**Background**
Small assembly plants bring parts to the line in bins, and a person pushes the cart. A maker of handling equipment wants to sell them, from its catalogue, a driverless tug that runs beneath a parked flow-rack cart and tows it away, together with the cart. People work in the same aisles. The plants already have routes of 50 mm magnetic tape, with radio tags at the stations.

**Goals**
- The cart holds six stacking bins, each 425 x 350 x 142 mm, and brings them to the picking side by their own weight. It carries 445 kg, and 500 kg is towed in all.
- The tug pulls with 470 N at the hitch and travels at 40 m/min or more.
- It drives either end first without turning round, and follows tape curves of 0.8 m radius.
- It couples and uncouples unaided, with the cart up to 25 mm out of line sideways.
- It works a six-hour shift, moving about half of the time. It may charge at stations.
- One person can reach the batteries from the side, and the body must not tip over.
- With a flat battery, people can free the tug from its cart and push it clear.

**Constraints**
- Tug and cart together: at most 1.7 m long, 0.75 m wide and 1.25 m high.
- Tug and empty cart together: at most 250 kg, for the plants' goods lifts.
- Dry, smooth indoor floors, sometimes dusty, with steps of up to 5 mm.
- 24 V supply.
- It must stop for a person in its path. ISO 3691-4 applies.
- 100 sets a year.

The designer's answer:

**What the floor and the load ask**

1. **Load cases.** The mass budget is 165 kg for the tug and 55 kg for the cart, so the loaded train is 665 kg. The hitch pull of 470 N is for starts; rolling takes about 160 N (estimate). Dusty floors give the tyres a friction of about 0.5. That grip, more than motor power, shapes the tug.

2. **Tow the cart, don't carry it.** Lifting the cart would put 665 kg on the tug's wheels. Its four casters are rated for 480 kg together, and the sprung drive wheels add about 120 kg. So the cart stays on its own casters; one pin pulls it and a second keeps it in line. The deck is 330 mm above the floor, under a hitch beam whose underside is at 420.

**Driving both ways on a dusty floor**

3. **Two swivelling drive units, 590 mm apart.** Each has two wheels and steers by their speed difference, up to 90° each way. One unit would carry only 605 N and need a friction of 0.78. Two carry 1,210 N and need 470/1,210 = 0.39. A 0.8 m curve takes asin(295/800) = 22° of swivel.

4. **Springs give the grip, not ballast.** Each spring gives 9.5 N/mm x 44 mm = 418 N, and each unit weighs about 186 N. That leaves 410 N on the casters. The pull acts 374 mm up, so the leading casters lift at 410 x 522/374 = 570 N. Stiffer springs would eat that margin, and ballast the 30 kg left in the mass limit.

5. **Motors beside the axle.** A gearmotor with its brake is 140 mm long. Two in line need 280 mm, and there are 220 between the tyres. So they lie either side of the axle, facing opposite ways, and drive by 06B chain, 13 to 26 teeth. Each wheel gets 0.318 N m x 30 x 0.85 = 8.1 N m. The motors could peak at 16, but the drivers hold them to 10. The pull of 470 N, with about 40 N for the tug's own rolling, needs 510 x 0.075/4 = 9.6 N m. At 100 rpm the 150 mm wheels run 47 m/min.

6. **One post springs and steers.** A 30 mm hardened post turns and slides in two bushes 68 mm apart, and follows the floor 15 mm down and 18 up. The carrier rocks 3° on a 16 mm pin, so both wheels stay down. The unit's furthest corner swings on 169 mm; the bulkhead is at 174.

7. **Units that lift.** A self-locking worm motor turns a 15 mm crank, whose roller lifts the post's disc. Just above mid-stroke it needs about 620 N x 15 mm = 9.3 N m plus bush drag, against 12 rated. The tug then stands on casters and can be pushed. Without power, 40 turns of a hand wheel give a stroke.

**Finding the cart and holding it**

8. **Pins pushed up by springs and wound down by cranks.** A 30 mm pin rises 50 mm and stands 22 mm into its catch. If it meets the cart off centre, it yields. The catches narrow from 166 to 34 mm and so take a pin 68 mm off line. A pawl drops behind the front pin. The rear catch holds sideways only, so the pitch of the pins needn't match exactly.

9. **Two tiers on the cart.** Six bins in one row at 376 mm pitch would take 2.26 m; two tiers of three fit 1.19 m. The roller tracks fall 5° toward the picking side. The bins stand about 90 mm off centre, so a low-side caster carries about 160 kg of its 300. A low rail carries 1,430 N over 1,110 mm: 1,430 x 1,110/8/2,858 mm³ = 69 MPa.

**Batteries, leads and people**

10. **A drawer that can't tip the tug.** Two 12 V, 40 Ah batteries run out sideways by 380 mm. With the units lifted first, about 33 kg at 268 mm beyond the casters' contact gives 87 N m, against 132 kg x 9.81 x 0.123 m = 159 N m. If someone forgets to lift them, a glide 7 mm above the floor catches the drawer.

11. **Leads that swivel.** Each cable hangs in a loop 230 mm long round the spring; full swivel and drop take 200. The loops stay within 98 mm of the axis, behind a shield, because the pin's block begins at 103.

12. **Two levels of stop.** A scanner at the leading end cuts the drives and sets the brakes; this clears by itself 2 s after the path is free. A bumper edge or stop button needs a reset by hand.

**Making 100 a year**

- Frame, noses, drawer and carriers: mostly S235 and DC01 sheet and plate, laser-cut, folded, welded, then coated or plated. Parts stay flat or have simple folds, and need no tools of their own.
- Posts, sleeves, hubs and bosses: turned. The post is 42CrMo4, hardened and ground where it slides.
- Cranks, lift discs and wheel sprockets: C45, laser-cut. Discs and sprockets are hardened.
- Tyres: TPU moulded onto the aluminium hubs, the one mould of our own.
- Cart: 304 tube, sawn, TIG-welded and polished, with no paint for bins to chip.
- Bought: motors, drivers, chains, bearings, bushes, casters, slides, roller tracks, batteries, sensors and safety relay.

**Putting it together and getting back in**

1. Weld and coat the frame; bolt on the casters.
2. Fit the charging plate, electrical tray and battery drawer, with shims to suit the bay.
3. At each end, fit the lift motor, the pin works and the pin.
4. Build each drive unit on the bench. Bring it up from below into its sleeve and screw on the disc.
5. Fit drivers, cables, noses, skirts, covers and doors.
6. Weld and equip the cart, then couple it.

For a wheel or chain, take off both discs, unplug the units' leads and hoist the body off its units by four holes in the pin beams. The pins' hand wheels lie behind the end doors. A 6 mm key reaches the lifts' through the side.

**Check against the brief**

Release waits for safety scanners, for safety-rated limits on swivel and speed, for the tests named below, and for the buyer's answer on ramps.

- Six bins, 445 kg: met; casters at about 160 of 300 kg, low rail at 69 MPa, where 304 yields at about 210. Whether full and empty bins roll down the 5° by themselves is to be tested; if they stick, the bearers must slope more.
- 470 N pull: not shown yet, even for starts. Continuous pull is 4 x 8.1/0.075 = 432 N. The motors' peak of 853 N is above the 570 N that lifts the leading casters, so the drivers are set to 6.8 A at most, which gives 10 N m a wheel, 4 x 10/0.075 = 533 N. The tug's own rolling takes about 160 x 165/665 = 40 N of this. The 493 N left is only 5% over, on estimates, so measure the pull on a dusty floor before fixing the drivers' limit. A jammed cart is to be tested.
- 40 m/min: met on straights, 47.
- Either end first, 0.8 m curves: met at 20 m/min, 22° of 90°.
- 25 mm out of line: met in size. The catches take 68, but a cart caster that points inward leaves about 31 beside the tug. The cart has no brakes, so an empty one may roll ahead of the pin instead of centring. Try this; if it does, each station needs a stop on the floor ahead of the cart's casters, and the tug must then back out with the cart.
- Six-hour shift: to be tested. About 140 W on average takes 840 of the batteries' 960 Wh, too deep for every day, so it relies on charging at stations. How long that takes has to be worked out, from the batteries' lower capacity at a six-hour rate.
- Battery access without tipping: met with the units lifted; otherwise the glide carries the drawer.
- Pushed clear when flat: met, by hand wheels.
- Size: met, 1,536 x 650 x 1,115 mm. With its bins on and its casters swung outward, the cart is 687 mm wide and 1,194 high.
- Mass: met by estimate, 220 kg; weigh the first set.
- 5 mm steps: missed from a standstill with a full cart. Its two leading casters carry 2,450 N and need 0.64 times that, about 1,570 N, to climb. Rolling over a step at speed is to be tested; the glide clears it by 2 mm. For the buyer: may each step get a ramp 100 mm long, which takes 2,450 x 5/100 = 123 N on top of rolling? A start with the casters on the ramp must be tried, since 470 + 123 = 593 N is more than the limited drivers give.
- 24 V: met.
- Stopping for people: missed. Braking takes 0.785²/(2 x 0.91) = 0.34 m plus response, inside a 1 m field. The bumper edges are 406 mm wide and the cart 650, so beside them only the scanner guards. The model has plain obstacle scanners, and both must become safety laser scanners (performance level d) that watch the cart's full width when towing. They cost more, room for them in the noses has to be worked out, and the stop must then be tested. The assessment to ISO 3691-4 is still to be done.

Two hazards stay open. With both units turned across the body, the casters' narrow track would let it tip: 410 x 123/374 = 135 N is enough, and even at 2.5 of their 5.5 A the motors pull 196 N. No scanner watches the sides either. So the controller bars sideways travel, with or without a cart: it stops the tug when both units stand more than 12° to the same side. An S of two 0.8 m curves takes asin(295/1,600) = 10.6°, and at 12° the drivers' 533 N puts 533 x sin 12° = 111 N across the body.

In a 0.8 m curve at 47 m/min the full cart would push outward with about 500 x 0.785²/0.8 = 385 N, enough to lift the inner casters. At 20 m/min it pushes with 500 x 0.333²/0.8 = 69 N. So the controller keeps to 20 m/min unless a pair of radio tags at the start of a straight, read outer one first, has told it how far it may run faster. The plants stick one such pair to the floor at each end of a straight. On the way out the tug meets the inner tag first, so the pair doesn't free it into the curve. Reversing cancels whatever was read, and a missed tag costs only time. The tug has its full pull on straights and in curves, but its full speed only on straights. Both limits still rest on an ordinary controller and plain sensors; these must become safety-rated, to the level that ISO 3691-4 asks.

design.py (build123d, millimetres) builds the pieces and their assembly, and ends with product, the parts list, where each made piece names the folder of its shop programs. Its other words: bodies: what moves as one, the first standing still; joins: how the copies of a body hold; joints: a tree, each at 0 in the pose drawn; stops: copies that meet at the end of a range; couples: gears, screws, belts and cables; followers: pushed along until they touch; rolls: how it runs on the floor; springs: their two ends; cables: drawn only; order: each copy with the way it comes from, and how far; show: about six seconds of the product at work; along: threaded on before the wire is fixed; carries: the load of its use; yearly: how many are made in a year; spec: the ratings, loads, sizes and flows of such a product; drives: what moves each axis; tools: tool points with their payload. Part 1 of 4:

FILE: design.py
"""Two-way latent towing AGV under its flow-rack cart.

x runs across the vehicle, y along it, z up; the display end points to -y. The two ends are
alike: each is laid out for +y and turned half round for the front.
"""
import math

from build123d import *


# ---------------------------------------------------------------- stock
T2, T3, T5, T6, T8, T10, T13 = 1.9, 3.04, 4.76, 6.35, 7.94, 9.53, 12.7  # steel sheet and plate
CLEAR = {3: 3.4, 4: 4.5, 5: 5.5, 6: 6.6, 8: 9, 10: 11}  # clearance holes, ISO 273
COARSE = {3: 0.5, 4: 0.7, 5: 0.8, 6: 1, 8: 1.25, 10: 1.5}  # thread pitches, ISO 261
SUNK_HEADS = {5: 11.2, 6: 13.44}  # ISO 10642
CLINCH = {3: (4.2, 6.3, 1.5), 4: (5.4, 7.9, 2), 5: (6.4, 8.7, 2), 6: (8.7, 11, 4)}  # self-clinching nuts: hole, body, height
GROMMET_HOLE, SMALL_GROMMET_HOLE, PLUG_HOLE = 24, 12, 16
CLIP_T, CLIP_GROOVE = 1.75, 1.85  # circlips and their grooves, DIN 472
E_CLIPS = {6: (12, 0.7, 5.2), 12: (23, 1.3, 10.4)}  # DIN 6799: outside, thickness, mouth
WASHERS = {5: (5.3, 10, 1), 6: (6.4, 12, 1.6), 8: (8.4, 16, 1.6)}  # ISO 7089: bore, outside, thickness

# ---------------------------------------------------------------- body
HALF_W, DECK, SIDE_T = 200, 330, T6
INNER = HALF_W - SIDE_T
NOSE_Y, SLOPE = 612, 84  # the sides fall at 45 degrees over the last 84
SILL = 25  # ground clearance
BAY_Y, ARCH_END, ARCH_Z = 121, 470, 112
FLOOR_Z, FLOOR_T, BRIDGE_Z, BRIDGE_END = 36, T13, 247, 365
BRIDGE_TOP, UNDER_DECK = BRIDGE_Z + T6, DECK - T2
UNIT_Y, PIN_Y, BEAM_W = 295, 425, 100
HOIST_X, HOIST_HOLE = 135, 25  # for hoisting the body off its drive units
LEDGE_W, LEDGE_T, SEAM_BAR_L = 25, 5, 336
COVER_X, COVER_SCREWS, DECK_PLUG_Y = 179, (100, 140, 385, 425), 177
COVER_HALF = INNER - 0.5  # covers and noses pass between the coated sides
HANDLE_HOLE = (32, 140)
NOSE_SCREWS = [(y, z) for y in (545, 585) for z in (100, 190)]
MID_SKIRT_H, MID_SKIRT_SCREWS = 53, [(-35, 70), (35, 70)]
END_SKIRT_SCREWS = [(495, 47), (590, 47)]
CHARGE_Z, CHARGE_WINDOW, CHARGE_PLATE = 180, (144, 96), (180, 124, 8)
CHARGE_SCREWS = [(y, z) for y in (-81, 81) for z in (-40, 40)]
CONTACT, CONTACT_PITCH, CONTACT_SCREWS = (96, 22), 42, 60
CONTACT_BUSH_D, CONTACT_BUSH_L, CONTACT_COLLAR = 10, CHARGE_PLATE[2] + 0.5, (15, 2)  # longer than the thickest laminate, so the screw clamps metal only
CONTACT_BUSH_HOLE = CONTACT_BUSH_D + 0.2
CONE_WASHER = (5.3, 11, 1.2)  # DIN 6796, pressed flat
SWITCH_AT, SWITCH_HOLE = (418, 304), (44, 22)
RADIO_AT, RADIO_SCREWS = (38, 297), 54
ANTENNA_AT = (152, 280)  # in the far side
CASTER_AT, CASTER_H, CASTER_BOLTS = (141, 540), 100, (60, 40)
CASTER_D, CASTER_W, CASTER_TRAIL, CASTER_RACE = 63, 30, 18, 46  # they swivel just inside the sides

# ---------------------------------------------------------------- nose
WALL_BOTTOM, WALL_FLANGE = 55, 82
BROW_Z, BROW_RIM, BROW_TIP = 220, 245, (45, 716)
PANEL_Y, PANEL_FLANGE = 609, 22  # foot of the 45 degree slope, and its flange under the deck
DOOR_HALF, DOOR_FOOT, OPENING = 176, 3, (168, 9, 144)  # sizes on the slope run up from its foot
HINGE_X, HINGE_S, KNOB_S = 145, 124, 15
MAGNET_AT, MAGNET = (-35, 16), (12, 3)
DISPLAY_AT, DISPLAY_HOLE = (87, 46), (150, 60)
LAMP_X, LAMP_ROWS, LAMP_PITCH = -118, (74, 49, 24), 30
KEY_AT, LEGEND_T = (-47, 58), 1.5
BUTTON_X, BUTTON_Z, SOUNDER_Z, SOUNDER_SCREWS = 142, 136, 108, 42
SCANNER_W, SCANNER_Y, SCANNER_Z, BRACKET_SCREWS = 75, 668, 194, 36
GLAND_AT, GLAND_D = (-18, 166), 12  # the scanner's lead
SHELF_Z, SHELF_Y, SHELF_GROMMET, BEACON_AT = 68, 706, (20, 680), (135, 650)
TOE_Z, TOE_SIDE, TOE_TIP = 10, 722, 764  # below and behind the safety edge
EDGE_Z, EDGE_DEPTH, EDGE_SCREWS = 46, 62, (-150, 0, 150)

# ---------------------------------------------------------------- drive unit
WHEEL_D, TREAD, WHEEL_W, TRACK = 150, 8, 40, 260
AXLE_Z, AXLE_D, TYRE_SIDE_D = WHEEL_D / 2, 20, WHEEL_D - 4.2
CHEEK_X, CHEEK_HALF, CHEEK_BOTTOM, CHEEK_TOP = 75, 127, 27, 126
CHEEK_T = T5  # the motor's screws and their washers stand between the cheek and the chain
CARRIER_TOP, CARRIER_HALF = CHEEK_TOP + T6, 104
MOTOR_Y, MOTOR_BOLTS, MOTOR_PILOT, MOTOR_SHAFT, TENSION = 76, 104 / math.sqrt(2), 36, 15, 3
MOTOR_LEAD_X = 45
PITCH, ROLLER_D, SMALL_Z, LARGE_Z, LINKS, CHAIN_X = 9.525, 6.35, 13, 26, 36, 95  # chain 06B-1
HUB_X, HUB_PILOT, HUB_SHOULDER, SPROCKET_PCD = 93, 42, 4.4, 55
BEARING_D, BEARING_W, BEARING_X = 47, 14, 116  # 6204, two side by side
AXLE_END = BEARING_X + 2 * BEARING_W
GUARD_Y, GUARD_WING, GUARD_CORNER, GUARD_SCREW, SENSOR_SCREW = 131, (108.5, 66), 20, (60, 110), (60, 62)
FENDER_X, FENDER_SECTION, FENDER_SCREW = (84, 150), [(80, 0), (58, 0), (36, 22)], (94, 71)
ROCK_Z, ROCK_D, LUG_Y, LUG_R = 148, 16, 18, 16
POST_D, POST_TOP, COLLAR_Z, FOOT_D, FOOT_GAP, DISC_PCD = 30, 300, 168, 48, 1.25, 17
SEAT_Z, SEAT_RIM, FLANGE_T, SLEEVE_D, SLEEVE_BOLTS, SLEEVE_ENDS = 169, 4, 10, 50, 54, (-47, 37)
BUSH_D, BUSH_L, BUSH_INSET = 34, 15, 0.5  # wrapped bushes with a PTFE lining, ISO 3547
SPRING = {"wire": 5.5, "outer": 68, "active_coils": 4, "free_length": 108, "fitted_length": BRIDGE_Z - FLANGE_T - SEAT_Z - SEAT_RIM}
MODULE, DISC_TEETH, SECTOR_GAPS, PINION_TEETH, BACKLASH = 2, 50, 31, 20, 0.15  # the disc's toothed sector turns the angle sensor
DISC_R, PINION_DISTANCE, PINION_ANGLE = MODULE * (DISC_TEETH / 2 + 1), MODULE * (DISC_TEETH + PINION_TEETH) / 2, 212
PINION_Z, PINION_L, PINION_HUB, ANGLE_SHAFT, ANGLE_SCREWS = 284, 42, (20, 9), 6, 36  # the pinion is as long as the disc's travel
FINGER_R, FINGER_W, FINGER_TURN, STOP_D, STOP_H, BUFFER_D, BUFFER_L, STOP_X = 72, 16, -20, 16, 79, 22, 72, 64
STOP_Y = -(FINGER_W + BUFFER_D) / 2
LIFT_THROW, LIFT_DROP, LIFT_MOTOR_Y = 15, 15, -73
ROLLER_SPACER = (6.4, 14, 12)  # sets the lift roller under the plain face of the disc, inside the roots of its teeth
LOOP_HOLE, LOOP_LEADS = (80, -50), {7: 3, 4: -4.5}  # where the unit's cables pass the bridge; each one's diameter and offset
CLIP_REACH, CLIP_RISE, CLIP_LEGS = 10, 3.2, 1.6  # the guide sensor's cable beside a guard screw
INNER_CLIP = (-GUARD_SCREW[0], 55)  # holds that cable down until it is inside the tow pin's block
SHIELD_Y, SHIELD_HALF, SHIELD_WING, SHIELD_BOTTOM, SHIELD_SCREW = 100, 34, 16, 184, (15, 59)

# ---------------------------------------------------------------- tow pin
PIN_D, PIN_L, PIN_TIP, PIN_THROW, BOSS_TOP = 30, 145, 4, 25, 346
BOSS_D, BOSS_FLANGE, BOSS_FLANGE_T, BOSS_PCD = 54, 90, 10, 72
BOSS_BOTTOM, PIN_BUSH_D, PIN_BUSH_L, PIN_BUSH_TOP = 272, 40, 60, 340
BRACKET_TOP, BRACKET_BOTTOM, PIN_MOTOR_Y = UNDER_DECK - T6, 200, 62
BLOCK_TOP, BLOCK_H, BLOCK_HUB, BLOCK_BAR, BLOCK_EAR = 271, 36, 27, (24, 42), 13
ROD_X, ROD_Y, ROD_L, ROD_WASHER, POCKET_D, POCKET_TOP = 64, 42, 180, 2, 21, 258
ROD_HEAD_Z, BLOCK_HALF = BRACKET_TOP - 0.5 - ROD_L, ROD_X + BLOCK_EAR
FLAG_Y, FLAG_Z, PROX_X, PROX_Y = 30, 264, 89, 36
CART_SENSOR_AT, CART_SENSOR_D, CART_SENSOR_L = (68, -33), 18, 52  # beside the boss and level with its top
PIN_SPRING = {"wire": 1.8, "outer": 18, "active_coils": 26, "free_length": 158, "fitted_length": round(POCKET_TOP - ROD_HEAD_Z - ROD_WASHER, 2)}
WORM_BOLTS, WORM_SHAFT, CRANK_GAP, CRANK_T, CRANK_HUB, CRANK_EYE = (70, 44), 12, 5.8, T13, 15, 9
WORM_CAN, WORM_TAIL, FOLLOWER_D, FOLLOWER_W = (9, -28), 125, 19, 12
PIN_CRANK_Z = BLOCK_TOP + FOLLOWER_D / 2 - PIN_THROW
LIFT_CRANK_Z = POST_TOP - LIFT_DROP - FOLLOWER_D / 2 + LIFT_THROW

# ---------------------------------------------------------------- electrics
BATTERY, BATTERY_X, TERMINAL_Y, TERMINAL_H, LINK_PITCH = (165, 197, 170), 90.5, 77, 4, 61
SLIDE_L, SLIDE_H, SLIDE_T, SLIDE_Z, SLIDE_STAGE, SLIDE_SCREWS = 350, 45, 12.7, 148, 190, (-165, -55, 55, 165)
SLIDE_SPACE = SLIDE_T + 0.5  # a slide's mounting tabs float from 12.7 to 13.5; two coats of powder take 0.16 of this
SHIM = (SLIDE_L, 20, 0.61)  # picked from 0 to 1.21 thick, to suit the welded and coated bay
DRAWER_X, DRAWER_END, DRAWER_LIP, DRAWER_GAP = 11, -175, 116, 2.4  # the batteries' middle, the drawer's inner end, its sides, its room over the floor
DRAWER_HALF = BAY_Y - T3 - SLIDE_SPACE - SHIM[2]
CLEAT, FRONT_BAR, TIE_BAR, TIE_Y = (150, 5, 20), (188, 16, 25), (84, 16, 30), 22
GLIDE_X, GLIDE_Z, GLIDE_L, GLIDE_NOTCH = HALF_W - FRONT_BAR[1] / 2, 7, 60, 12  # the drawer's anti-tip glide clears a 5 mm step
BAY_DOOR, HATCH_Z, HATCH_GRIP = (106, 254), (78.5, 264), 125  # half width and top of the opening in the far side
LATCH_Z, LATCH_REACH = 280, 36
FLOOR_TOP = FLOOR_Z + FLOOR_T
DRAWER_Z = FLOOR_TOP + DRAWER_GAP
DRAWER_TOP = DRAWER_Z + T3
BATTERY_TOP, TERMINAL_X = DRAWER_TOP + BATTERY[2], BATTERY_X - LINK_PITCH / 2
LUG_T, LUG_BARREL, LUG_REACH = 1, 6.6, 20  # ring lugs for 6 mm2
READER_H, READER_SINK, READER_SCREWS, READER_HOLE = 14, 4.5, 64, (-179, 85)
CLAMP_X, CLAMP_W, TERMINAL_COVER, COVER_POSTS, COVER_POST_L = (-101, 55), 72, (110, 190, 1.5), (92, 56), 16
PAD, PAD_X, CLAMP_Z = (24, 60, 7.4), 25, BATTERY_TOP + 7  # 10 mm foam, squeezed 30%, takes up 2 more or less in a battery's height
PILLAR_D, PILLAR_WALL, PILLAR_L = 14, 2.5, CLAMP_Z - DRAWER_TOP - TIE_BAR[2]
SOCKET_X, PLUG, PLUG_NOSE, PLUG_SCREW, PLUG_SINK, POLE_Y = -90, (32, 68, 14), (10, 30, 10), (20, 25), 3, 8  # the plug's face, and its sizes from there
GUIDE_PIN, GUIDE_PIN_Y, GUIDE_FUNNEL = (6, 24, 2), 26, 13  # diameter, length and tip: the pins find their funnels from 5.5 off
SOCKET_GAP, SOCKET_H, SOCKET_EAR, FLOAT_Y, FLOAT_BUSH, FLOAT = 2, 16, (6, 56), 47, (5, 6.3, 14, 1), 2.5  # the socket floats 2.5 each way on two flanged bushes
SOCKET_BRACKET_END, SOCKET_BRACKET_SCREW = -54, -28
POLE_Z = CLAMP_Z + T3 + PLUG[2] / 2
LEAD_HOLE = (-148, 72)  # the battery leads come up through the tray
TRAY, TRAY_SCREW, TRAY_TOP = (330, 280), (150, 130), BRIDGE_TOP + T2
BOARD, BOARD_T, BOARD_SCREWS, BOARD_HOLE, STANDOFF = (100, 160), 1.6, (90, 150), 3.2, 8
BOARD_POSTS = [(s * BOARD_SCREWS[0] / 2, k * BOARD_SCREWS[1] / 2) for s in (-1, 1) for k in (-1, 0, 1)]
END_PLUGS = {"driver 1": (-28, 73), "guide 1": (-14, 73), "nose": (0, 73), "guide 2": (14, 73), "driver 2": (28, 73), "pin": (-43, 52), "lift": (43, 52)}
MID_PLUGS = {"supply": (43, -12), "safety": (43, 18), "radio": (-43, 15), "reader": (-43, -15)}
RAIL_X, RAIL_L, RAIL_SCREWS = 115, 240, 200
RAIL_DEVICE, END_CLAMP = [(42, 51.5), (22.5, 67.5)], [(22.5, 22), (15, 39)]  # half length and height of each step; devices to DIN 43880
DRIVER_AT, DRIVER_SCREWS, DRIVER_PLUGS = (138, 294), 104, (-38, 40)
IO_Y, IO_BLOCK, IO_SCREWS = 505, (200, 40, 22), 216

# ---------------------------------------------------------------- cart
CART_W, CART_L, CART_H, TUBE, WALL = 620, 1190, 1115, 40, 1.5
CART_CASTER_H, CART_CASTER_D, CART_CASTER_W, CART_TRAIL, CART_RACE = 85, 63, 30, 22, 62
POST_X, POST_Y = (CART_W - TUBE) / 2, (CART_L - TUBE) / 2
GAP_X, GAP_Y = POST_X - TUBE / 2, POST_Y - TUBE / 2  # inner faces of the posts
BASE_Z, HIGH_RAIL_Z, TIERS, HITCH_W, LIP_H = 440, 548, (0, 465), 120, 37
FALL, BEARER, BEARER_Z, TRACK_PITCH = 5, 30, 566, 190  # the tracks fall toward +x
TRACK_L, TRACK_H, ROLLERS, ROLLER_PITCH, TRACK_ROLLER_D, TRACK_TOP = 540, 24, 16, 32, 26, 34
TRACK_SCREWS = (9, TRACK_L - 9)
GUIDE, GUIDE_TOP, HOOP_D, HOOP_R, HOOP_Y, HOOP_Z = 25, 647, 8, 20, 188, 632
BIN, BIN_INSET, BIN_PITCH, BIN_START = (425, 350, 142), 12, 376, 146
BIN_BUFFER, STOP_BAR, STOP_RISE = (20, 160, 30), 8, 2  # the buffer's depth, length and height, its bar's thickness, and their foot over the rollers
FOOT_PLATE = 60
STEM_D, STEM_L, WELD_NUT_PILOT = 16, 20, 18.8
CATCH_Z, CATCH_TOP, CATCH_SLOT = 374, BASE_Z - TUBE / 2, PIN_D + 4
CATCH_MOUTH, CATCH_FLARE, CATCH_TRIM = 166, 30, (45, 9)  # the mouth takes a pin 68 off, more than the cart's posts allow
FRONT_THROAT, REAR_THROAT = (-28, 175), (-56, 10)  # the parallel part, from the pin's seat
CATCH_H, CATCH_MID = CATCH_TOP - CATCH_Z, (CATCH_TOP + CATCH_Z) / 2
TRAIL_PLAY = (CATCH_SLOT - PIN_D) / 2  # under tow the front catch's stop lies against its pin
PAWL_L, PAWL_TIP, PAWL_BOSS, PAWL_TAIL, PAWL_Z, PAWL_GAP, PAWL_LIFT = 90, (-29, -11), 8, 36, 409, 5, 14
PAWL_Y, HEEL_Y = PIN_D / 2 - TRAIL_PLAY + PAWL_GAP + PAWL_L, 14  # its pivot from the seat, and the stop over its tail from the pivot
PAWL_PIN_D, PAWL_BORE, PAWL_SPACER, PAWL_GROOVE = 8, 8.2, (8.2, 14, 12), (6, CATCH_SLOT + 2 * T5 + 0.5, 0.75)
TARGET, TARGET_Z, TARGET_LEG = 40, BOSS_TOP + 8, 36  # the plate that a cart sensor reads
BAR, BAR_LEAN = (430, 45, 48), 20

SIDES = (-1, 1)
X, Y, Z = (1, 0, 0), (0, 1, 0), (0, 0, 1)
UP = (Align.CENTER, Align.CENTER, Align.MIN)
CUT = Mode.SUBTRACT
TAN_FALL, COS_FALL = math.tan(math.radians(FALL)), math.cos(math.radians(FALL))


# ================================================================ features
def back(way):
    return tuple(-v for v in way)


def seat(at, z=Z, x=None):
    """A place with its z axis along z."""
    return Plane(origin=at, z_dir=z, x_dir=x or (Y if abs(z[0]) > 0.9 else X)).location


def grid(w, h, x=0, y=0):
    return [(x + i * w / 2, y + j * h / 2) for i in SIDES for j in SIDES]


def ring(pcd, n, start=0):
    return [(pcd / 2 * math.cos(a), pcd / 2 * math.sin(a)) for a in (math.radians(start + 360 * k / n) for k in range(n))]


def block(x, y, z, mode=Mode.ADD):
    """A box between the limits on each axis."""
    with Locations(tuple(sum(v) / 2 for v in (x, y, z))):
        Box(*(abs(v[1] - v[0]) for v in (x, y, z)), mode=mode)


def rod(d, at, way, length, mode=Mode.ADD):
    with Locations(seat(at, way)):
        Cylinder(d / 2, length, align=UP, mode=mode)


def drill(d, points, plane=Plane.XY):
    """Through holes, square to the plane."""
    with Locations(*(plane.location * Pos(*p) for p in points)):
        Hole(d / 2)


def tapped(d, at, way, depth):
    """A blind thread, with its tapping drill three pitches deeper."""
    rod(d, at, way, depth, CUT)
    rod(d - COARSE[d], at, way, depth + 3 * COARSE[d], CUT)


def turn(outside, bore=None):
    """Revolves (diameter, z) profiles about z; both run from the lower end up."""
    bore = bore or [(0, outside[0][1]), (0, outside[-1][1])]
    with BuildSketch(Plane.XZ) as section:
        with BuildLine():
            Polyline([(d / 2, z) for d, z in [*outside, *bore[::-1]]], close=True)
        make_face()
    revolve(section.sketch, Axis.Z)


def groove(outside, d, z, width):
    rod(outside, (0, 0, z), Z, width, CUT)
    rod(d, (0, 0, z), Z, width)


def plain(d, z0, z1, c=0.5):
    """A round profile with both ends broken; a negative c opens the mouths of a bore."""
    return [(d - 2 * c, z0), (d, z0 + abs(c)), (d, z1 - abs(c)), (d - 2 * c, z1)]


def outline(points, plane=Plane.XY):
    """A face through (u, v) or (u, v, corner radius)."""
    with BuildSketch() as sketch:
        with BuildLine():
            Polyline([p[:2] for p in points], close=True)
        make_face()
        for u, v, r in (p for p in points if len(p) == 3):
            fillet(sketch.vertices().sort_by_distance((u, v, 0))[0], r)
    return plane * sketch.sketch


def mirrored(half):
    return [*half, *((-p[0], *p[1:]) for p in half[::-1] if p[0])]


def bent(points, t, r, plane):
    """The section of bent sheet: points follow one face, and the metal lies to their left."""
    pts = [Vector(*p) for p in points]
    ways = [(b - a).normalized() for a, b in zip(pts, pts[1:])]
    lefts = [Vector(-w.Y, w.X) for w in ways]
    one, other = [points[0]], [tuple(pts[0] + lefts[0] * t)[:2]]
    for p, a, b in zip(pts[1:], lefts, lefts[1:]):
        inward = a.cross(b).Z > 0
        one.append((p.X, p.Y, r + t * inward))
        other.append((*tuple(p + (a + b) * (t / (1 + a.dot(b))))[:2], r + t * (not inward)))
    return outline([*one, points[-1], tuple(pts[-1] + lefts[-1] * t)[:2], *other[::-1]], plane)


def window(w, h, r, at, plane=Plane.XY, depth=10):
    with BuildSketch(plane) as sketch:
        with Locations(at):
            RectangleRounded(w, h, r)
    extrude(sketch.sketch, depth, both=True, mode=CUT)


def slots(length, width, points, plane=Plane.XY, rotation=0):
    with BuildSketch(plane) as sketch:
        with Locations(*points):
            SlotCenterToCenter(length, width, rotation)
    extrude(sketch.sketch, 10, both=True, mode=CUT)


def pad(w, h, r, z0, z1, at=(0, 0), mode=Mode.ADD):
    with BuildSketch(Plane.XY.offset(z0)) as sketch:
        with Locations(at):
            RectangleRounded(w, h, r)
    extrude(sketch.sketch, z1 - z0, mode=mode)


def hexagon(across, z0, z1, mode=Mode.ADD):
    with BuildSketch(Plane.XY.offset(z0)) as sketch:
        RegularPolygon(across / 2, 6, major_radius=False)
    extrude(sketch.sketch, z1 - z0, mode=mode)


def barbs(half, y, z):
    """Two spring catches on the x faces of a panel part; they hook under z."""
    for s in SIDES:
        hook = outline([(s * (half - 1), z), (s * (half + 0.7), z), (s * (half - 1), z - 7)], Plane.XZ)
        extrude(hook, y, both=True)


# ================================================================ frame
WINDING_HOLES = [(s * (UNIT_Y + LIFT_MOTOR_Y + WORM_CAN[1]), LIFT_CRANK_Z - s * WORM_CAN[0]) for s in SIDES]  # a hex key reaches each lift's hand wheel


def side_plate(near):
    with BuildPart() as p:
        extrude(outline(mirrored([(BAY_Y, SILL), (BAY_Y, ARCH_Z, 12), (ARCH_END, ARCH_Z, 12), (ARCH_END, SILL), (NOSE_Y, SILL),
                                  (NOSE_Y, DECK - SLOPE, 8), (NOSE_Y - SLOPE, DECK, 8)])), SIDE_T, dir=Z)
        drill(CLEAR[5], mirrored(NOSE_SCREWS))
        drill(4, mirrored(END_SKIRT_SCREWS))
        if near:
            window(*CHARGE_WINDOW, 6, (0, CHARGE_Z))
            drill(4, MID_SKIRT_SCREWS + [(y, CHARGE_Z + z) for y, z in CHARGE_SCREWS])
            window(*SWITCH_HOLE, 0.5, SWITCH_AT)
            drill(CLEAR[5], [(RADIO_AT[0] + s * RADIO_SCREWS / 2, RADIO_AT[1]) for s in SIDES])
        else:  # the battery drawer's opening
            half, top = BAY_DOOR
            window(2 * half, top - FLOOR_TOP + 1, 3, (0, (top + FLOOR_TOP - 1) / 2))
            window(2 * (BAY_Y - T3) + 1, SLIDE_H + 4, 1, (0, SLIDE_Z))
            drill(8, [(0, LATCH_Z)])
            extrude(outline(mirrored([(GLIDE_NOTCH + 3, SILL), (GLIDE_NOTCH, SILL + 3), (GLIDE_NOTCH, FLOOR_TOP - 4), (GLIDE_NOTCH + 4, FLOOR_TOP)])), SIDE_T, dir=Z, mode=CUT)
            drill(16.2, [ANTENNA_AT])
            drill(PLUG_HOLE, WINDING_HOLES)
    return p.part


def make_near_side():
    return side_plate(True)


def make_far_side():
    return side_plate(False)


def make_battery_floor():
    with BuildPart() as p:
        Box(2 * INNER, 2 * (BAY_Y - T3), FLOOR_T, align=UP)
        pad(2 * GLIDE_NOTCH, 2 * GLIDE_NOTCH, 6, 0, FLOOR_T, (GLIDE_X, 0), CUT)
        drill(4, [(0, s * READER_SCREWS / 2) for s in SIDES])
        drill(SMALL_GROMMET_HOLE, [READER_HOLE])
    return p.part


def make_bulkhead():
    with BuildPart() as p:
        block((-INNER, INNER), (FLOOR_Z, BRIDGE_Z), (0, T3))
        slots(60, 8, [(x, z) for x in (-110, 0, 110) for z in (205, 222)])  # battery vents
        drill(CLEAR[4], [(x, SLIDE_Z) for x in SLIDE_SCREWS])
    return p.part


STOP_POSTS = [tuple(Vector(x, y).rotate(Axis.Z, FINGER_TURN))[:2] for x, y in mirrored([(STOP_X, STOP_Y)])]
ANGLE_SEAT = Rot(0, 0, PINION_ANGLE) * Pos(PINION_DISTANCE, 0)  # x points away from the swivel axis
ANGLE_HOLES = [(0, s * ANGLE_SCREWS / 2) for s in SIDES]
LOOP_HOLES = [(s * LOOP_HOLE[0], s * LOOP_HOLE[1]) for s in SIDES]


def make_bridge():  # its origin lies on the swivel axis
    with BuildPart() as p:
        block((-INNER, INNER), (BAY_Y - T3 - UNIT_Y, BRIDGE_END - UNIT_Y), (0, T6))
        drill(SLEEVE_D + 0.4, [(0, 0)])
        drill(CLEAR[8], grid(SLEEVE_BOLTS, SLEEVE_BOLTS))
        drill(STOP_D + 0.4, STOP_POSTS)
        drill(GROMMET_HOLE, LOOP_HOLES)
        drill(4, ANGLE_HOLES, Plane(ANGLE_SEAT))
        drill(5, mirrored([(TRAY_SCREW[0], TRAY_SCREW[1] - UNIT_Y), SHIELD_SCREW]))
        drill(4, grid(2 * DRIVER_AT[0], DRIVER_SCREWS, y=DRIVER_AT[1] - UNIT_Y))
    return p.part


def make_stop_post():
    with BuildPart() as p:
        rod(STOP_D, (0, 0, 0), Z, STOP_H)
    return p.part


def worm_seat(plane, at):
    drill(22.4, [at], plane)
    drill(CLEAR[6], grid(*WORM_BOLTS, *at), plane)


def make_lift_plate():
    with BuildPart() as p:
        extrude(outline(mirrored([(55, BRIDGE_TOP - LIFT_CRANK_Z), (47, 32, 6)])), T5, dir=Z)
        worm_seat(Plane.XY, (0, 0))
    return p.part


def make_pin_beam():
    with BuildPart() as p:
        Box(2 * INNER, BEAM_W, T6, align=UP)
        drill(BOSS_D + 0.4, [(0, 0)])
        drill(CLEAR[6], ring(BOSS_PCD, 6))
        drill(5, mirrored([(COVER_X, y - PIN_Y) for y in COVER_SCREWS[2:]]))
        drill(HOIST_HOLE, mirrored([(HOIST_X, 0)]))
        drill(CART_SENSOR_D, [CART_SENSOR_AT])
    return p.part


def make_ledge():
    with BuildPart() as p:
        Box(LEDGE_W, 2 * PIN_Y - BEAM_W, LEDGE_T, align=UP)
        drill(5, [(COVER_X - INNER + LEDGE_W / 2, s * y) for y in COVER_SCREWS[:2] for s in SIDES])
    return p.part


def make_caster_plate():  # notched for the nose's flanges and the sounder
    with BuildPart() as p:
        flange = NOSE_Y - WALL_FLANGE - CASTER_AT[1] - 3
        extrude(outline(mirrored([(INNER, -65), (INNER, flange), (INNER - 12, flange, 4), (INNER - 12, 40, 6), (60, 40, 6), (60, 20, 6)])), T8, dir=Z)
        drill(8, [hole for s in SIDES for hole in grid(*CASTER_BOLTS, s * CASTER_AT[0])])
        drill(4, mirrored([(IO_SCREWS / 2, IO_Y - CASTER_AT[1])]))
    return p.part


# ================================================================ covers
def make_mid_cover():
    with BuildPart() as p:
        pad(2 * COVER_HALF, 2 * BAY_Y - 1, 1, 0, T2)
        window(*HANDLE_HOLE, 3, (0, 0))
        drill(CLEAR[5], grid(2 * COVER_X, 2 * COVER_SCREWS[0]))
    return p.part


PANEL = Plane(origin=(0, PANEL_Y, BROW_Z), x_dir=back(X), z_dir=(0, 1, 1))
DOOR_FACE = PANEL.offset(T2)
HINGE_SCREWS = grid(28, 24)  # every other one is the fixed leaf's


def make_end_cover():  # its origin lies on the pin's axis, at the deck
    face = Plane(Pos(0, -PIN_Y, -DECK) * DOOR_FACE.location)
    lip = face.from_local_coords((0, HINGE_S + 1))
    with BuildPart() as p:
        extrude(bent([(lip.Y, lip.Z), (lip.Y + lip.Z, 0), (BAY_Y + 0.5 - PIN_Y, 0)], T2, 2, Plane.YZ), COVER_HALF, both=True)
        drill(BOSS_FLANGE + 2, [(0, 0)])
        drill(CART_SENSOR_D + 12, [CART_SENSOR_AT])
        drill(PLUG_HOLE, [(0, DECK_PLUG_Y - PIN_Y)])
        drill(CLEAR[5], [(s * COVER_X, y - PIN_Y) for s in SIDES for y in COVER_SCREWS[1:]])
        drill(CLINCH[3][0], [(s * HINGE_X + x, HINGE_S + y) for s in SIDES for x, y in HINGE_SCREWS[1::2]], face)
    return p.part


def make_seam_bar():  # under the end cover's inner edge; the mid cover lies on its other half
    with BuildPart() as p:
        Box(SEAM_BAR_L, LEDGE_W, LEDGE_T, align=UP)
    return p.part


def make_mid_skirt():
    with BuildPart() as p:
        pad(2 * BAY_Y, MID_SKIRT_H, 2, 0, T2, (0, SILL + MID_SKIRT_H / 2))
        drill(CLEAR[4], MID_SKIRT_SCREWS)
    return p.part


END_SKIRT_AT = ((ARCH_END + SHELF_Y) / 2, END_SKIRT_SCREWS[0][1])


def make_end_skirt():  # turned over, it serves either side
    with BuildPart() as p:
        pad(SHELF_Y - ARCH_END, 2 * (END_SKIRT_AT[1] - SILL), 2, 0, T2)
        drill(CLEAR[4], [(y - END_SKIRT_AT[0], 0) for y, _ in END_SKIRT_SCREWS])
    return p.part


def door(rows, front):
    """The hinged control panel; its origin lies at the foot of the slope."""
    with BuildPart() as p:
        pad(2 * DOOR_HALF, HINGE_S - 1 - DOOR_FOOT, 3, 0, T2, (0, (HINGE_S - 1 + DOOR_FOOT) / 2))
        drill(CLEAR[5], [(0, KNOB_S)])
        drill(CLINCH[3][0], [(s * HINGE_X + x, HINGE_S + y) for s in SIDES for x, y in HINGE_SCREWS[::2]])
        drill(16.2, [(LAMP_X + k * LAMP_PITCH, s) for s in rows for k in (-1, 0, 1)])  # 16 mm devices, IEC 60947-5-1
        if front:
            drill(16.2, [KEY_AT])
            window(*DISPLAY_HOLE, 1, DISPLAY_AT)
    return p.part


def make_front_door():
    return door(LAMP_ROWS, True)


def make_rear_door():
    return door(LAMP_ROWS[1:2], False)


# ================================================================ nose
WALL_FACE = Plane(origin=(0, 0, 0), x_dir=back(X), z_dir=Y)  # as seen from outside


def make_nose_wall():  # its origin lies in the outer face, on the floor
    with BuildPart() as p:
        section = bent(mirrored([(COVER_HALF, -WALL_FLANGE), (COVER_HALF, 0)]), T3, 3.2, Plane.XY.offset(WALL_BOTTOM))
        extrude(section, BROW_Z - T2 - WALL_BOTTOM, dir=Z)
        drill(CLINCH[5][0], [(y - NOSE_Y, z) for y, z in NOSE_SCREWS], Plane.YZ)
        drill(22.4, [(BUTTON_X, BUTTON_Z)], WALL_FACE)  # 22 mm device, IEC 60947-5-1
        drill(4, [(x, SOUNDER_Z + z) for x, z in [(0, 0), *ring(20, 6), *ring(40, 12)]], WALL_FACE)
        drill(CLEAR[4], grid(SOUNDER_SCREWS, SOUNDER_SCREWS, y=SOUNDER_Z), WALL_FACE)
        drill(CLINCH[5][0], mirrored([(BRACKET_SCREWS / 2, SCANNER_Z)]), WALL_FACE)
        drill(GLAND_D + 0.3, [GLAND_AT], WALL_FACE)
    return p.part


def make_console():  # the door's sloped frame and the V-shaped brow in one sheet; its origin lies at the slope's foot
    rise, r = UNDER_DECK - BROW_Z, 2
    corners = [Vector(x, y - PANEL_Y, -T2) for x, y in mirrored([(COVER_HALF, NOSE_Y + 3), BROW_TIP])]
    (half, low, high), (x, s) = OPENING, MAGNET_AT
    slope, tab = Plane(Pos(0, -PANEL_Y, -BROW_Z) * PANEL.location), [(x - 13, low, 3), (x - 13, s + 12, 8), (x + 13, s + 12, 8), (x + 13, low, 3)]
    with BuildPart() as p:
        extrude(bent([(corners[0].Y, 0), (0, 0), (-rise, rise), (-rise - PANEL_FLANGE, rise)], T2, r, Plane.YZ), COVER_HALF, both=True)
        extrude(outline([(v.X, v.Y) for v in corners], Plane.XY.offset(-T2)), T2, dir=Z)
        for a, b in zip(corners, corners[1:]):
            along = (b - a).normalized()
            across = Plane(origin=a + along * 0.3, x_dir=along.cross(Vector(Z)), z_dir=-along)
            extrude(bent([(-1, 0), (r + T2, 0), (r + T2, BROW_RIM - BROW_Z + T2)], T2, r, across), (b - a).length - 0.6, dir=along)
        extrude(outline([*tab, (half, low, 4), (half, high, 4), (-half, high, 4), (-half, low, 4)], slope), 4, both=True, mode=CUT)
        rod(MAGNET[0] + 0.2, slope.from_local_coords((x, s, 1)), (0, -1, -1), 4, CUT)
    return p.part


def make_shelf():  # its origin lies in the nose wall's face, on the floor
    depth = SHELF_Y - NOSE_Y
    with BuildPart() as p:
        extrude(bent([(depth, TOE_Z + T3), (depth, SHELF_Z), (0, SHELF_Z)], T3, 3.2, Plane.YZ), HALF_W - 0.5, both=True)
        drill(SMALL_GROMMET_HOLE, [(SHELF_GROMMET[0], SHELF_GROMMET[1] - NOSE_Y)])
        drill(22.4, [(BEACON_AT[0], BEACON_AT[1] - NOSE_Y)])  # 22 mm device, IEC 60947-5-1
        drill(CLEAR[5], [(x, EDGE_Z) for x in EDGE_SCREWS], Plane.XZ)
    return p.part


def make_toe_plate():
    with BuildPart() as p:
        extrude(outline(mirrored([(HALF_W - 0.5, -16, 2), (HALF_W - 0.5, TOE_SIDE - SHELF_Y, 6), (0, TOE_TIP - SHELF_Y, 40)])), T3, dir=Z)
    return p.part


def make_scanner_bracket():  # its origin lies in the nose wall's face
    half, reach = SCANNER_W / 2 + T2, SCANNER_Y - NOSE_Y
    with BuildPart() as p:
        extrude(bent([(-half, reach + 14), (-half, 0), (half, 0), (half, reach + 14)], T2, 2, Plane.XY), 15, both=True)
        drill(CLEAR[5], mirrored([(BRACKET_SCREWS / 2, 0)]), Plane.XZ)
        for s in SIDES:
            slots(8, CLEAR[5], [(reach, 0)], Plane.YZ.offset(s * half))
    return p.part


def make_legend_strip():
    with BuildPart() as p:
        pad(3 * LAMP_PITCH + 2, 23, 1, 0, LEGEND_T)
        drill(16.2, [(k * LAMP_PITCH, 0) for k in (-1, 0, 1)])
    return p.part


def make_key_plate():
    with BuildPart() as p:
        pad(44, 34, 6, 0, LEGEND_T)
        drill(16.2, [(0, 0)])
    return p.part


# ================================================================ drive unit
def make_cheek():  # its origin lies on the axle
    with BuildPart() as p:
        low, high, fork = CHEEK_BOTTOM - AXLE_Z, CHEEK_TOP - AXLE_Z, MOTOR_PILOT + 0.4
        extrude(outline([(-CHEEK_HALF, high), (-CHEEK_HALF, 0), (-40, low), (CHEEK_HALF, low, 4), (CHEEK_HALF, high)]), CHEEK_T, dir=Z)
        drill(AXLE_D + 0.3, [(0, 0)])
        slots(60, fork, [(MOTOR_Y - TENSION + 30, 0)])  # the gearhead's pilot slides in from the end
        slots(2 * TENSION, CLEAR[8], grid(MOTOR_BOLTS, MOTOR_BOLTS, MOTOR_Y))
    return p.part


def make_carrier_top():
    with BuildPart() as p:
        pad(2 * CARRIER_HALF, 2 * CHEEK_HALF, 4, 0, T6)
        drill(GROMMET_HOLE, [(-s * MOTOR_LEAD_X, s * MOTOR_Y) for s in SIDES])
        drill(5, grid(2 * GUARD_SCREW[0], 2 * GUARD_SCREW[1]) + grid(2 * FENDER_SCREW[0], 2 * FENDER_SCREW[1]))
        drill(5, [(s * INNER_CLIP[0], s * INNER_CLIP[1]) for s in SIDES])
    return p.part


def make_lug():  # its origin lies on the rocking pin
    with BuildPart() as p:
        with BuildSketch():
            Circle(LUG_R)
            split(bisect_by=Plane.ZX)
            Rectangle(2 * LUG_R, ROCK_Z - CARRIER_TOP, align=(Align.CENTER, Align.MAX))
        extrude(amount=T10)
        drill(ROCK_D, [(0, 0)])
    return p.part


AXLE_TAP = 22
AXLE = plain(AXLE_D - 0.01, 1 - AXLE_END, AXLE_END - 1, 1)  # short, so that the end screws clamp the inner rings
PIPE, PIPE_BORE = 26.9, 20.5
AXLE_TUBE = plain(PIPE, 0, 2 * CHEEK_X, 0.3), plain(PIPE_BORE, 0, 2 * CHEEK_X, -0.5)
SPACER = plain(PIPE, 0, BEARING_X - CHEEK_X - CHEEK_T, 0.3), plain(PIPE_BORE, 0, BEARING_X - CHEEK_X - CHEEK_T, -0.5)


def turned(outside, bore=None):
    with BuildPart() as p:
        turn(outside, bore)
    return p.part


def make_axle():
    with BuildPart() as p:
        turn(AXLE)
        for s in SIDES:
            tapped(8, (0, 0, s * AXLE[-1][1]), (0, 0, -s), AXLE_TAP)
    return p.part


def make_axle_tube():
    return turned(*AXLE_TUBE)


def make_spacer():
    return turned(*SPACER)


def make_end_washer():
    with BuildPart() as p:
        rod(28, (0, 0, 0), Z, T5)
        drill(CLEAR[8], [(0, 0)])
    return p.part


HUB_D, RIM_Z, HUB_L, SEAT_FLOOR = WHEEL_D - 2 * TREAD, (TRACK - WHEEL_W) / 2 - HUB_X, (TRACK + WHEEL_W) / 2 - HUB_X, BEARING_X - HUB_X
HUB_SEAT = BEARING_D - 0.015  # N7: the outer rings turn under the load
HUB = ([(HUB_PILOT - 1, 0), (HUB_PILOT, 0.5), (HUB_PILOT, HUB_SHOULDER), (66, HUB_SHOULDER), (66, RIM_Z), (HUB_D, RIM_Z), (HUB_D, HUB_L)],
       [(30, 0), (30, SEAT_FLOOR - 3), (40, SEAT_FLOOR - 3), (40, SEAT_FLOOR), (HUB_SEAT, SEAT_FLOOR), (HUB_SEAT, HUB_L - 1), (HUB_SEAT + 2, HUB_L)])
HUB_GROOVE, HUB_TAP = (49.5, AXLE_END - HUB_X, CLIP_GROOVE), 12
KEY_GROOVE, KEY_GROOVES_Z = (HUB_D - 4, 4), (-12, 8)  # the tread keys into the knurled rim: diameter, width, and places from the wheel's middle


def make_hub():
    with BuildPart() as p:
        turn(*HUB)
        for z in KEY_GROOVES_Z:
            with Locations((0, 0, TRACK / 2 - HUB_X + z)):
                add(make_ring(KEY_GROOVE[0], HUB_D, KEY_GROOVE[1]), mode=CUT)
        rod(HUB_GROOVE[0], (0, 0, HUB_GROOVE[1]), Z, HUB_GROOVE[2], CUT)
        for x, y in ring(SPROCKET_PCD, 4):
            tapped(5, (x, y, HUB_SHOULDER), Z, HUB_TAP)
    return p.part


def make_tyre():  # crowned, so that it draws from both halves of its mould
    half = WHEEL_W / 2
    with BuildPart() as p:
        turn([(TYRE_SIDE_D, -half), (WHEEL_D - 0.7, 2 - half), (WHEEL_D, 0), (WHEEL_D - 0.7, half - 2), (TYRE_SIDE_D, half)], [(HUB_D, -half), (HUB_D, half)])
        for z in KEY_GROOVES_Z:
            add(make_ring(KEY_GROOVE[0], HUB_D, KEY_GROOVE[1], z))
    return p.part


def pitch_radius(teeth):
    return PITCH / 2 / math.sin(math.pi / teeth)


def sprocket_face(teeth, first_gap):
    r, seat_r, flank = pitch_radius(teeth), ROLLER_D / 2 + 0.1, math.radians(22)
    heel = (-seat_r * math.sin(flank), seat_r * math.cos(flank))
    toe = (heel[0] + 6 * math.cos(flank), heel[1] + 6 * math.sin(flank))
    with BuildSketch() as gap:
        with BuildLine():
            ThreePointArc(heel, (-seat_r, 0), (heel[0], -heel[1]))
            Polyline(heel, toe, (toe[0], -toe[1]), (heel[0], -heel[1]))
        make_face()
    with BuildSketch() as face:
        Circle(r + 2)
        with PolarLocations(r, teeth, first_gap):
            add(gap.sketch, mode=CUT)
    return face.sketch


def make_wheel_sprocket():  # 06B-1 plate wheel, ISO 606
    with BuildPart() as p:
        extrude(sprocket_face(LARGE_Z, -90), T5)
        drill(HUB_PILOT + 0.2, [(0, 0)])
        drill(CLEAR[5], ring(SPROCKET_PCD, 4))
    return p.part


def make_guard():  # shields the chains and carries a guide sensor; origin as the unit's
    top, face, wing, end = CARRIER_TOP + T3, GUARD_Y + T3, GUARD_WING[0] + T3, GUARD_WING[1]
    plan = mirrored([(wing, end), (wing, face - GUARD_CORNER), (wing - GUARD_CORNER, face)])  # the corners swing clear of the bulkhead
    with BuildPart() as p:
        extrude(bent([(face, SILL + 1), (face, top), (GUARD_SCREW[1] - 12, top)], T3, 4, Plane.YZ), wing - GUARD_CORNER - 6, both=True)
        extrude(bent(plan, T3, 4, Plane.XY.offset(SILL + 1)), CHEEK_TOP - SILL - 5, dir=Z)
        drill(WHEEL_D + 6, [(0, AXLE_Z)], Plane.YZ)  # the wings follow the tyres
        drill(CLEAR[5], mirrored([GUARD_SCREW]))
        drill(CLEAR[4], mirrored([SENSOR_SCREW]), Plane.XZ)
    return p.part


def make_fender():  # keeps the cable loops off the tyre; its origin lies on the swivel axis, in the carrier's top
    (inner, outer), end = FENDER_X, FENDER_SECTION[0][0]
    with BuildPart() as p:
        extrude(bent(mirrored(FENDER_SECTION)[::-1], T2, 2, Plane.YZ.offset(inner)), outer - inner, dir=X)
        for s in SIDES:
            extrude(outline([(outer - 10, s * end), (outer, s * end), (outer, s * (end - 10))]), T2, dir=Z, mode=CUT)
        drill(CLEAR[5], [(FENDER_SCREW[0], s * FENDER_SCREW[1]) for s in SIDES])
    return p.part


def make_cable_shield():  # hangs between the cable loops and the tow pin's block; its origin lies on the swivel axis, in the bridge's top
    low = SHIELD_BOTTOM - BRIDGE_TOP
    plan = mirrored([(SHIELD_HALF + SHIELD_WING, SHIELD_Y + SHIELD_WING), (SHIELD_HALF, SHIELD_Y)])  # the wings turn their edges away from the cables
    with BuildPart() as p:
        extrude(bent([(SHIELD_Y, low), (SHIELD_Y, T2), (SHIELD_SCREW[1] - 11, T2)], T2, 2, Plane.YZ), SHIELD_HALF - 6, both=True)
        extrude(bent(plan, T2, 2, Plane.XY.offset(low)), -low - 8, dir=Z)
        drill(CLEAR[5], mirrored([SHIELD_SCREW]))
    return p.part

FOOT_Z, FLATS_Z = CARRIER_TOP + FOOT_GAP - ROCK_Z, LUG_R + 1
POST = [(FOOT_D - 1, FOOT_Z), (FOOT_D, FOOT_Z + 0.5), (FOOT_D, COLLAR_Z - ROCK_Z), (POST_D - 0.04, COLLAR_Z - ROCK_Z),
        (POST_D - 0.04, POST_TOP - ROCK_Z - 1), (POST_D - 2, POST_TOP - ROCK_Z)]
FOOT_HALF, POST_TAP, POST_CENTRE = LUG_Y - 0.4, 15, 5
POST_RELIEF = (POST_D - 0.8, COLLAR_Z - ROCK_Z, 2)  # run-out for the grinding wheel


def make_post():  # its origin lies on the rocking pin
    with BuildPart() as p:
        turn(POST)
        groove(FOOT_D, *POST_RELIEF)
        for s in SIDES:
            block((-FOOT_D, FOOT_D), (s * FOOT_HALF, s * FOOT_D), (FOOT_Z, FLATS_Z), CUT)
        rod(ROCK_D, (0, -FOOT_D, 0), Y, 2 * FOOT_D, CUT)
        with Locations((0, 0, POST[-1][1])):  # centre hole
            Cone(0, POST_CENTRE / 2, POST_CENTRE * math.sqrt(3) / 2, align=(Align.CENTER, Align.CENTER, Align.MAX), mode=CUT)
        for x, y in ring(DISC_PCD, 3, 90):
            tapped(6, (x, y, POST[-1][1]), back(Z), POST_TAP)
    return p.part


PIN_GROOVE = (12, 2 * (LUG_Y + T10) + 1, 1.5)  # E-clip, DIN 6799
ROCK_PIN = [(21, -4), (22, -3.5), (22, 0), (ROCK_D - 0.04, 0), (ROCK_D - 0.04, PIN_GROOVE[1] + 4), (ROCK_D - 2, PIN_GROOVE[1] + 5)]


def make_rocking_pin():
    with BuildPart() as p:
        turn(ROCK_PIN)
        groove(ROCK_D, *PIN_GROOVE)
    return p.part


SPRING_SEAT = ([(72, 0), (72, SEAT_RIM), (55, SEAT_RIM), (55, 12), (53, 13)], [(48.2, 0), (47.2, 0.5), (47.2, 10), (32, 10), (32, 13)])
SLEEVE = ([(SLEEVE_D - 2, SLEEVE_ENDS[0]), (SLEEVE_D, SLEEVE_ENDS[0] + 1), (SLEEVE_D, -FLANGE_T), (96, -FLANGE_T), (96, 0), (SLEEVE_D, 0),
           (SLEEVE_D, SLEEVE_ENDS[1] - 1), (SLEEVE_D - 2, SLEEVE_ENDS[1])], plain(BUSH_D, *SLEEVE_ENDS, -0.5))
BUMP = BRIDGE_Z + SLEEVE_ENDS[0] - SEAT_Z - SPRING_SEAT[0][-1][1]  # the unit rises until its spring seat meets the sleeve


def make_spring_seat():
    return turned(*SPRING_SEAT)


def make_sleeve():  # its origin lies in the flange's upper face
    with BuildPart() as p:
        turn(*SLEEVE)
        drill(8, grid(SLEEVE_BOLTS, SLEEVE_BOLTS))
    return p.part


def coil(spring):
    return turned([(spring["outer"], z) for z in (0, spring["fitted_length"])], [(spring["outer"] - 2 * spring["wire"], z) for z in (0, spring["fitted_length"])])


def make_unit_spring():
    return coil(SPRING)


def tooth_gap(teeth):
    """The gap between two involute teeth of 20 degrees, on +x."""
    pitch, pressure = MODULE * teeth / 2, math.radians(20)
    root, base = pitch - 1.25 * MODULE, pitch * math.cos(pressure)

    def flank(radius):
        roll = math.acos(base / radius)
        half = (math.pi * MODULE / 2 + BACKLASH) / 2 / pitch + math.tan(roll) - roll - math.tan(pressure) + pressure
        return radius * math.cos(half), radius * math.sin(half)

    foot, middle, tip = (flank(max(base, pitch + k * MODULE)) for k in (-0.8, 0, 1.05))
    with BuildSketch() as gap:
        with BuildLine():
            Polyline((root, 0), (root, 0.34 * MODULE), foot)
            ThreePointArc(foot, middle, tip)
            Polyline(tip, (tip[0] + 1, 0), (root, 0))
        make_face()
        mirror(about=Plane.XZ)
    return gap.sketch


def make_lift_disc():  # the sunk screws centre and clock it
    step = 360 / DISC_TEETH
    with BuildPart() as p:
        with BuildSketch():
            Circle(DISC_R)
            with PolarLocations(0, SECTOR_GAPS, PINION_ANGLE - SECTOR_GAPS // 2 * step, SECTOR_GAPS * step):
                add(tooth_gap(DISC_TEETH), mode=CUT)
            with Locations(Rot(0, 0, FINGER_TURN) * Pos(0, FINGER_R / 2)):
                RectangleRounded(FINGER_W, FINGER_R, 3)
        extrude(amount=T8)
        with Locations(*((x, y, T8) for x, y in ring(DISC_PCD, 3, 90))):
            CounterSinkHole(CLEAR[6] / 2, SUNK_HEADS[6] / 2, counter_sink_angle=90)
    return p.part


PINION_D, PINION_SCREW_Z, ANGLE_FLAT = MODULE * (PINION_TEETH + 2), -PINION_HUB[1] / 2, ANGLE_SHAFT / 2 - 0.5
PINION = [(PINION_HUB[0], -PINION_HUB[1]), (PINION_HUB[0], 0), (PINION_D, 0), (PINION_D, PINION_L)]


def make_sensor_pinion():  # its origin lies in the lower end of the teeth
    with BuildPart() as p:
        turn(PINION)
        with BuildSketch() as gaps:
            with PolarLocations(0, PINION_TEETH, 180 / PINION_TEETH):
                add(tooth_gap(PINION_TEETH))
        extrude(gaps.sketch, PINION_L, mode=CUT)
        drill(ANGLE_SHAFT, [(0, 0)])
        rod(4, (0, 0, PINION_SCREW_Z), X, PINION_HUB[0], CUT)
    return p.part


# ================================================================ cranks and tow pin
KEY_W, KEYWAY_TO = 4, WORM_SHAFT / 2 + 1.8  # DIN 6885


def crank_face(throw):
    lean = math.asin((CRANK_HUB - CRANK_EYE) / throw)
    flank = [(c + r * math.sin(lean), r * math.cos(lean)) for c, r in ((0, CRANK_HUB), (throw, CRANK_EYE))]
    with BuildSketch() as face:
        Circle(CRANK_HUB)
        with Locations((throw, 0)):
            Circle(CRANK_EYE)
        add(outline(flank + [(x, -y) for x, y in flank[::-1]]))
    return face.sketch


def crank(throw):
    with BuildPart() as p:
        extrude(crank_face(throw), CRANK_T, dir=Z)
        drill(WORM_SHAFT, [(0, 0)])
        drill(6, [(throw, 0)])
        block((-KEYWAY_TO, 0), (-KEY_W / 2, KEY_W / 2), (0, CRANK_T), CUT)
        rod(5, (-CRANK_HUB, 0, CRANK_T / 2), X, CRANK_HUB - KEYWAY_TO + 1, CUT)
    return p.part


def make_lift_crank():
    return crank(LIFT_THROW)


def make_pin_crank():
    return crank(PIN_THROW)


TOW_PIN, PIN_TAP = [(PIN_D - 2, 0), (PIN_D, 1), (PIN_D, PIN_L - PIN_TIP), (PIN_D - 2 * PIN_TIP, PIN_L)], 20
PIN_FOOT = BOSS_TOP + 2 * PIN_THROW - PIN_L  # it stands on the floor of the block's bore


def make_tow_pin():
    with BuildPart() as p:
        turn(TOW_PIN)
        tapped(8, (0, 0, 0), Z, PIN_TAP)
    return p.part


BOSS_Z = [z - UNDER_DECK for z in (BOSS_BOTTOM, PIN_BUSH_TOP, BOSS_TOP)]
WIPER_D, WIPER_H = 40, 5
BUSH_MOUTH = BOSS_Z[1] - PIN_BUSH_L
BOSS = ([(BOSS_D - 2, BOSS_Z[0]), (BOSS_D, BOSS_Z[0] + 1), (BOSS_D, 0), (BOSS_FLANGE, 0), (BOSS_FLANGE, BOSS_FLANGE_T - 1), (BOSS_FLANGE - 2, BOSS_FLANGE_T),
         (52, BOSS_FLANGE_T), (52, BOSS_Z[2] - 1), (50, BOSS_Z[2])],
        [(PIN_BUSH_D + 2, BOSS_Z[0]), (PIN_BUSH_D + 1, BOSS_Z[0] + 0.5), (PIN_BUSH_D + 1, BUSH_MOUTH - 1), (PIN_BUSH_D, BUSH_MOUTH), (PIN_BUSH_D, BOSS_Z[1]),
         (PIN_D + 2, BOSS_Z[1]), (PIN_D + 2, BOSS_Z[2] - WIPER_H), (WIPER_D, BOSS_Z[2] - WIPER_H), (WIPER_D, BOSS_Z[2] - 0.5), (WIPER_D + 1, BOSS_Z[2])])


def make_pin_boss():  # its origin lies in the flange's lower face
    with BuildPart() as p:
        turn(*BOSS)
        drill(CLEAR[6], ring(BOSS_PCD, 6))
    return p.part


BLOCK_BORE, BLOCK_LEAD, BLOCK_SINK, FLAG_TAP = PIN_D + 0.05, 1, (15, 8.5), 14
RODS = mirrored([(ROD_X, ROD_Y)])  # two long screws guide the block and seat its springs; their heads stand free, and thin nuts lock them at 10 N m


def block_face():
    """The hub, the bar that the roller runs on, and an ear for each rod."""
    (near, far), tip, neck = BLOCK_BAR, ROD_Y + BLOCK_EAR, ROD_X - POCKET_D
    return outline(mirrored([(BLOCK_HUB, -BLOCK_HUB, 12), (BLOCK_HUB, near, 10), (BLOCK_HALF, near, 1), (BLOCK_HALF, tip, 12), (neck + tip - far, tip, 10), (neck, far, 10)]))


def make_pin_block():  # its origin lies on the pin's axis, in its top face
    with BuildPart() as p:
        extrude(block_face(), BLOCK_H, dir=back(Z))
        add(turned([(BLOCK_BORE, PIN_FOOT - BLOCK_TOP), (BLOCK_BORE, -BLOCK_LEAD), (BLOCK_BORE + 2 * BLOCK_LEAD, 0)]), mode=CUT)
        drill(CLEAR[8], [(0, 0)])
        rod(BLOCK_SINK[0], (0, 0, -BLOCK_H), Z, BLOCK_SINK[1], CUT)
        drill(CLEAR[10], RODS)
        for x, y in RODS:
            rod(POCKET_D, (x, y, POCKET_TOP - BLOCK_TOP), back(Z), BLOCK_H, CUT)
        tapped(6, (BLOCK_HALF, FLAG_Y, FLAG_Z - BLOCK_TOP), back(X), FLAG_TAP)
    return p.part


def make_pin_bracket():  # its origin lies on the pin's axis, in its top face
    leg = Plane(origin=(0, PIN_MOTOR_Y, -BRACKET_TOP), x_dir=X, z_dir=back(Y))
    with BuildPart() as p:
        extrude(bent([(PIN_MOTOR_Y, BRACKET_BOTTOM - BRACKET_TOP), (PIN_MOTOR_Y, 0), (-BEAM_W / 2, 0)], T5, 5, Plane.YZ), PROX_X + 12, both=True)
        drill(BOSS_D + 0.4, [(0, 0)])
        drill(CLINCH[6][0], ring(BOSS_PCD, 6))
        drill(10, RODS)
        drill(CART_SENSOR_D + 4, [CART_SENSOR_AT])
        worm_seat(leg, (0, PIN_CRANK_Z))
        drill(8, [(PROX_X, FLAG_Z), (PROX_X, FLAG_Z - 2 * PIN_THROW)], leg)
    return p.part


def make_pin_spring():
    return coil(PIN_SPRING)


# ================================================================ electrical fittings
CONTACT_HOLES = grid(CONTACT_SCREWS, CONTACT_PITCH)


def make_charge_plate():
    with BuildPart() as p:
        pad(*CHARGE_PLATE[:2], 4, 0, CHARGE_PLATE[2])
        drill(CLEAR[4], CHARGE_SCREWS)
        drill(CONTACT_BUSH_HOLE, CONTACT_HOLES)
    return p.part


def make_charge_contact():
    with BuildPart() as p:
        pad(*CONTACT, 8, 0, T5)
        with Locations(*(seat((s * CONTACT_SCREWS / 2, 0, 0), back(Z)) for s in SIDES)):
            CounterSinkHole(CLEAR[5] / 2, SUNK_HEADS[5] / 2, counter_sink_angle=90)
    return p.part


CONTACT_STACK = CONTACT_BUSH_L + CONTACT_COLLAR[1]
CONTACT_BUSH = ([(CONTACT_BUSH_D - 0.6, 0), (CONTACT_BUSH_D, 0.3), (CONTACT_BUSH_D, CONTACT_BUSH_L), (CONTACT_COLLAR[0], CONTACT_BUSH_L), (CONTACT_COLLAR[0], CONTACT_STACK)],
                [(CLEAR[5], 0), (CLEAR[5], CONTACT_STACK)])


def make_contact_bush():  # carries the current from the contact to the lug
    return turned(*CONTACT_BUSH)


def make_drawer():
    with BuildPart() as p:
        section = bent(mirrored([(-DRAWER_HALF, DRAWER_LIP), (-DRAWER_HALF, 0)]), T3, 3.2, Plane.YZ.offset(DRAWER_END))
        extrude(section, HALF_W - DRAWER_END, dir=X)
        drill(CLEAR[4], [(x, SLIDE_Z - DRAWER_Z) for x in SLIDE_SCREWS], Plane.XZ)
        drill(CLEAR[8], [(GLIDE_X, 0)])
    return p.part


def make_slide_shim():
    with BuildPart() as p:
        pad(*SHIM[:2], 2, 0, SHIM[2])
        drill(CLEAR[4], [(x, 0) for x in SLIDE_SCREWS])
    return p.part


def make_hatch():  # its slot is the drawer's grip
    with BuildPart() as p:
        pad(2 * BAY_Y, HATCH_Z[1] - HATCH_Z[0], 3, 0, T3, (0, sum(HATCH_Z) / 2))
        slots(85, 28, [(0, HATCH_GRIP)])
    return p.part


def make_battery_cleat():
    with BuildPart() as p:
        Box(*CLEAT, align=UP)
    return p.part


SKIRT_TAP, SKIRT_TAP_Z = 7, MID_SKIRT_SCREWS[0][1] - DRAWER_TOP
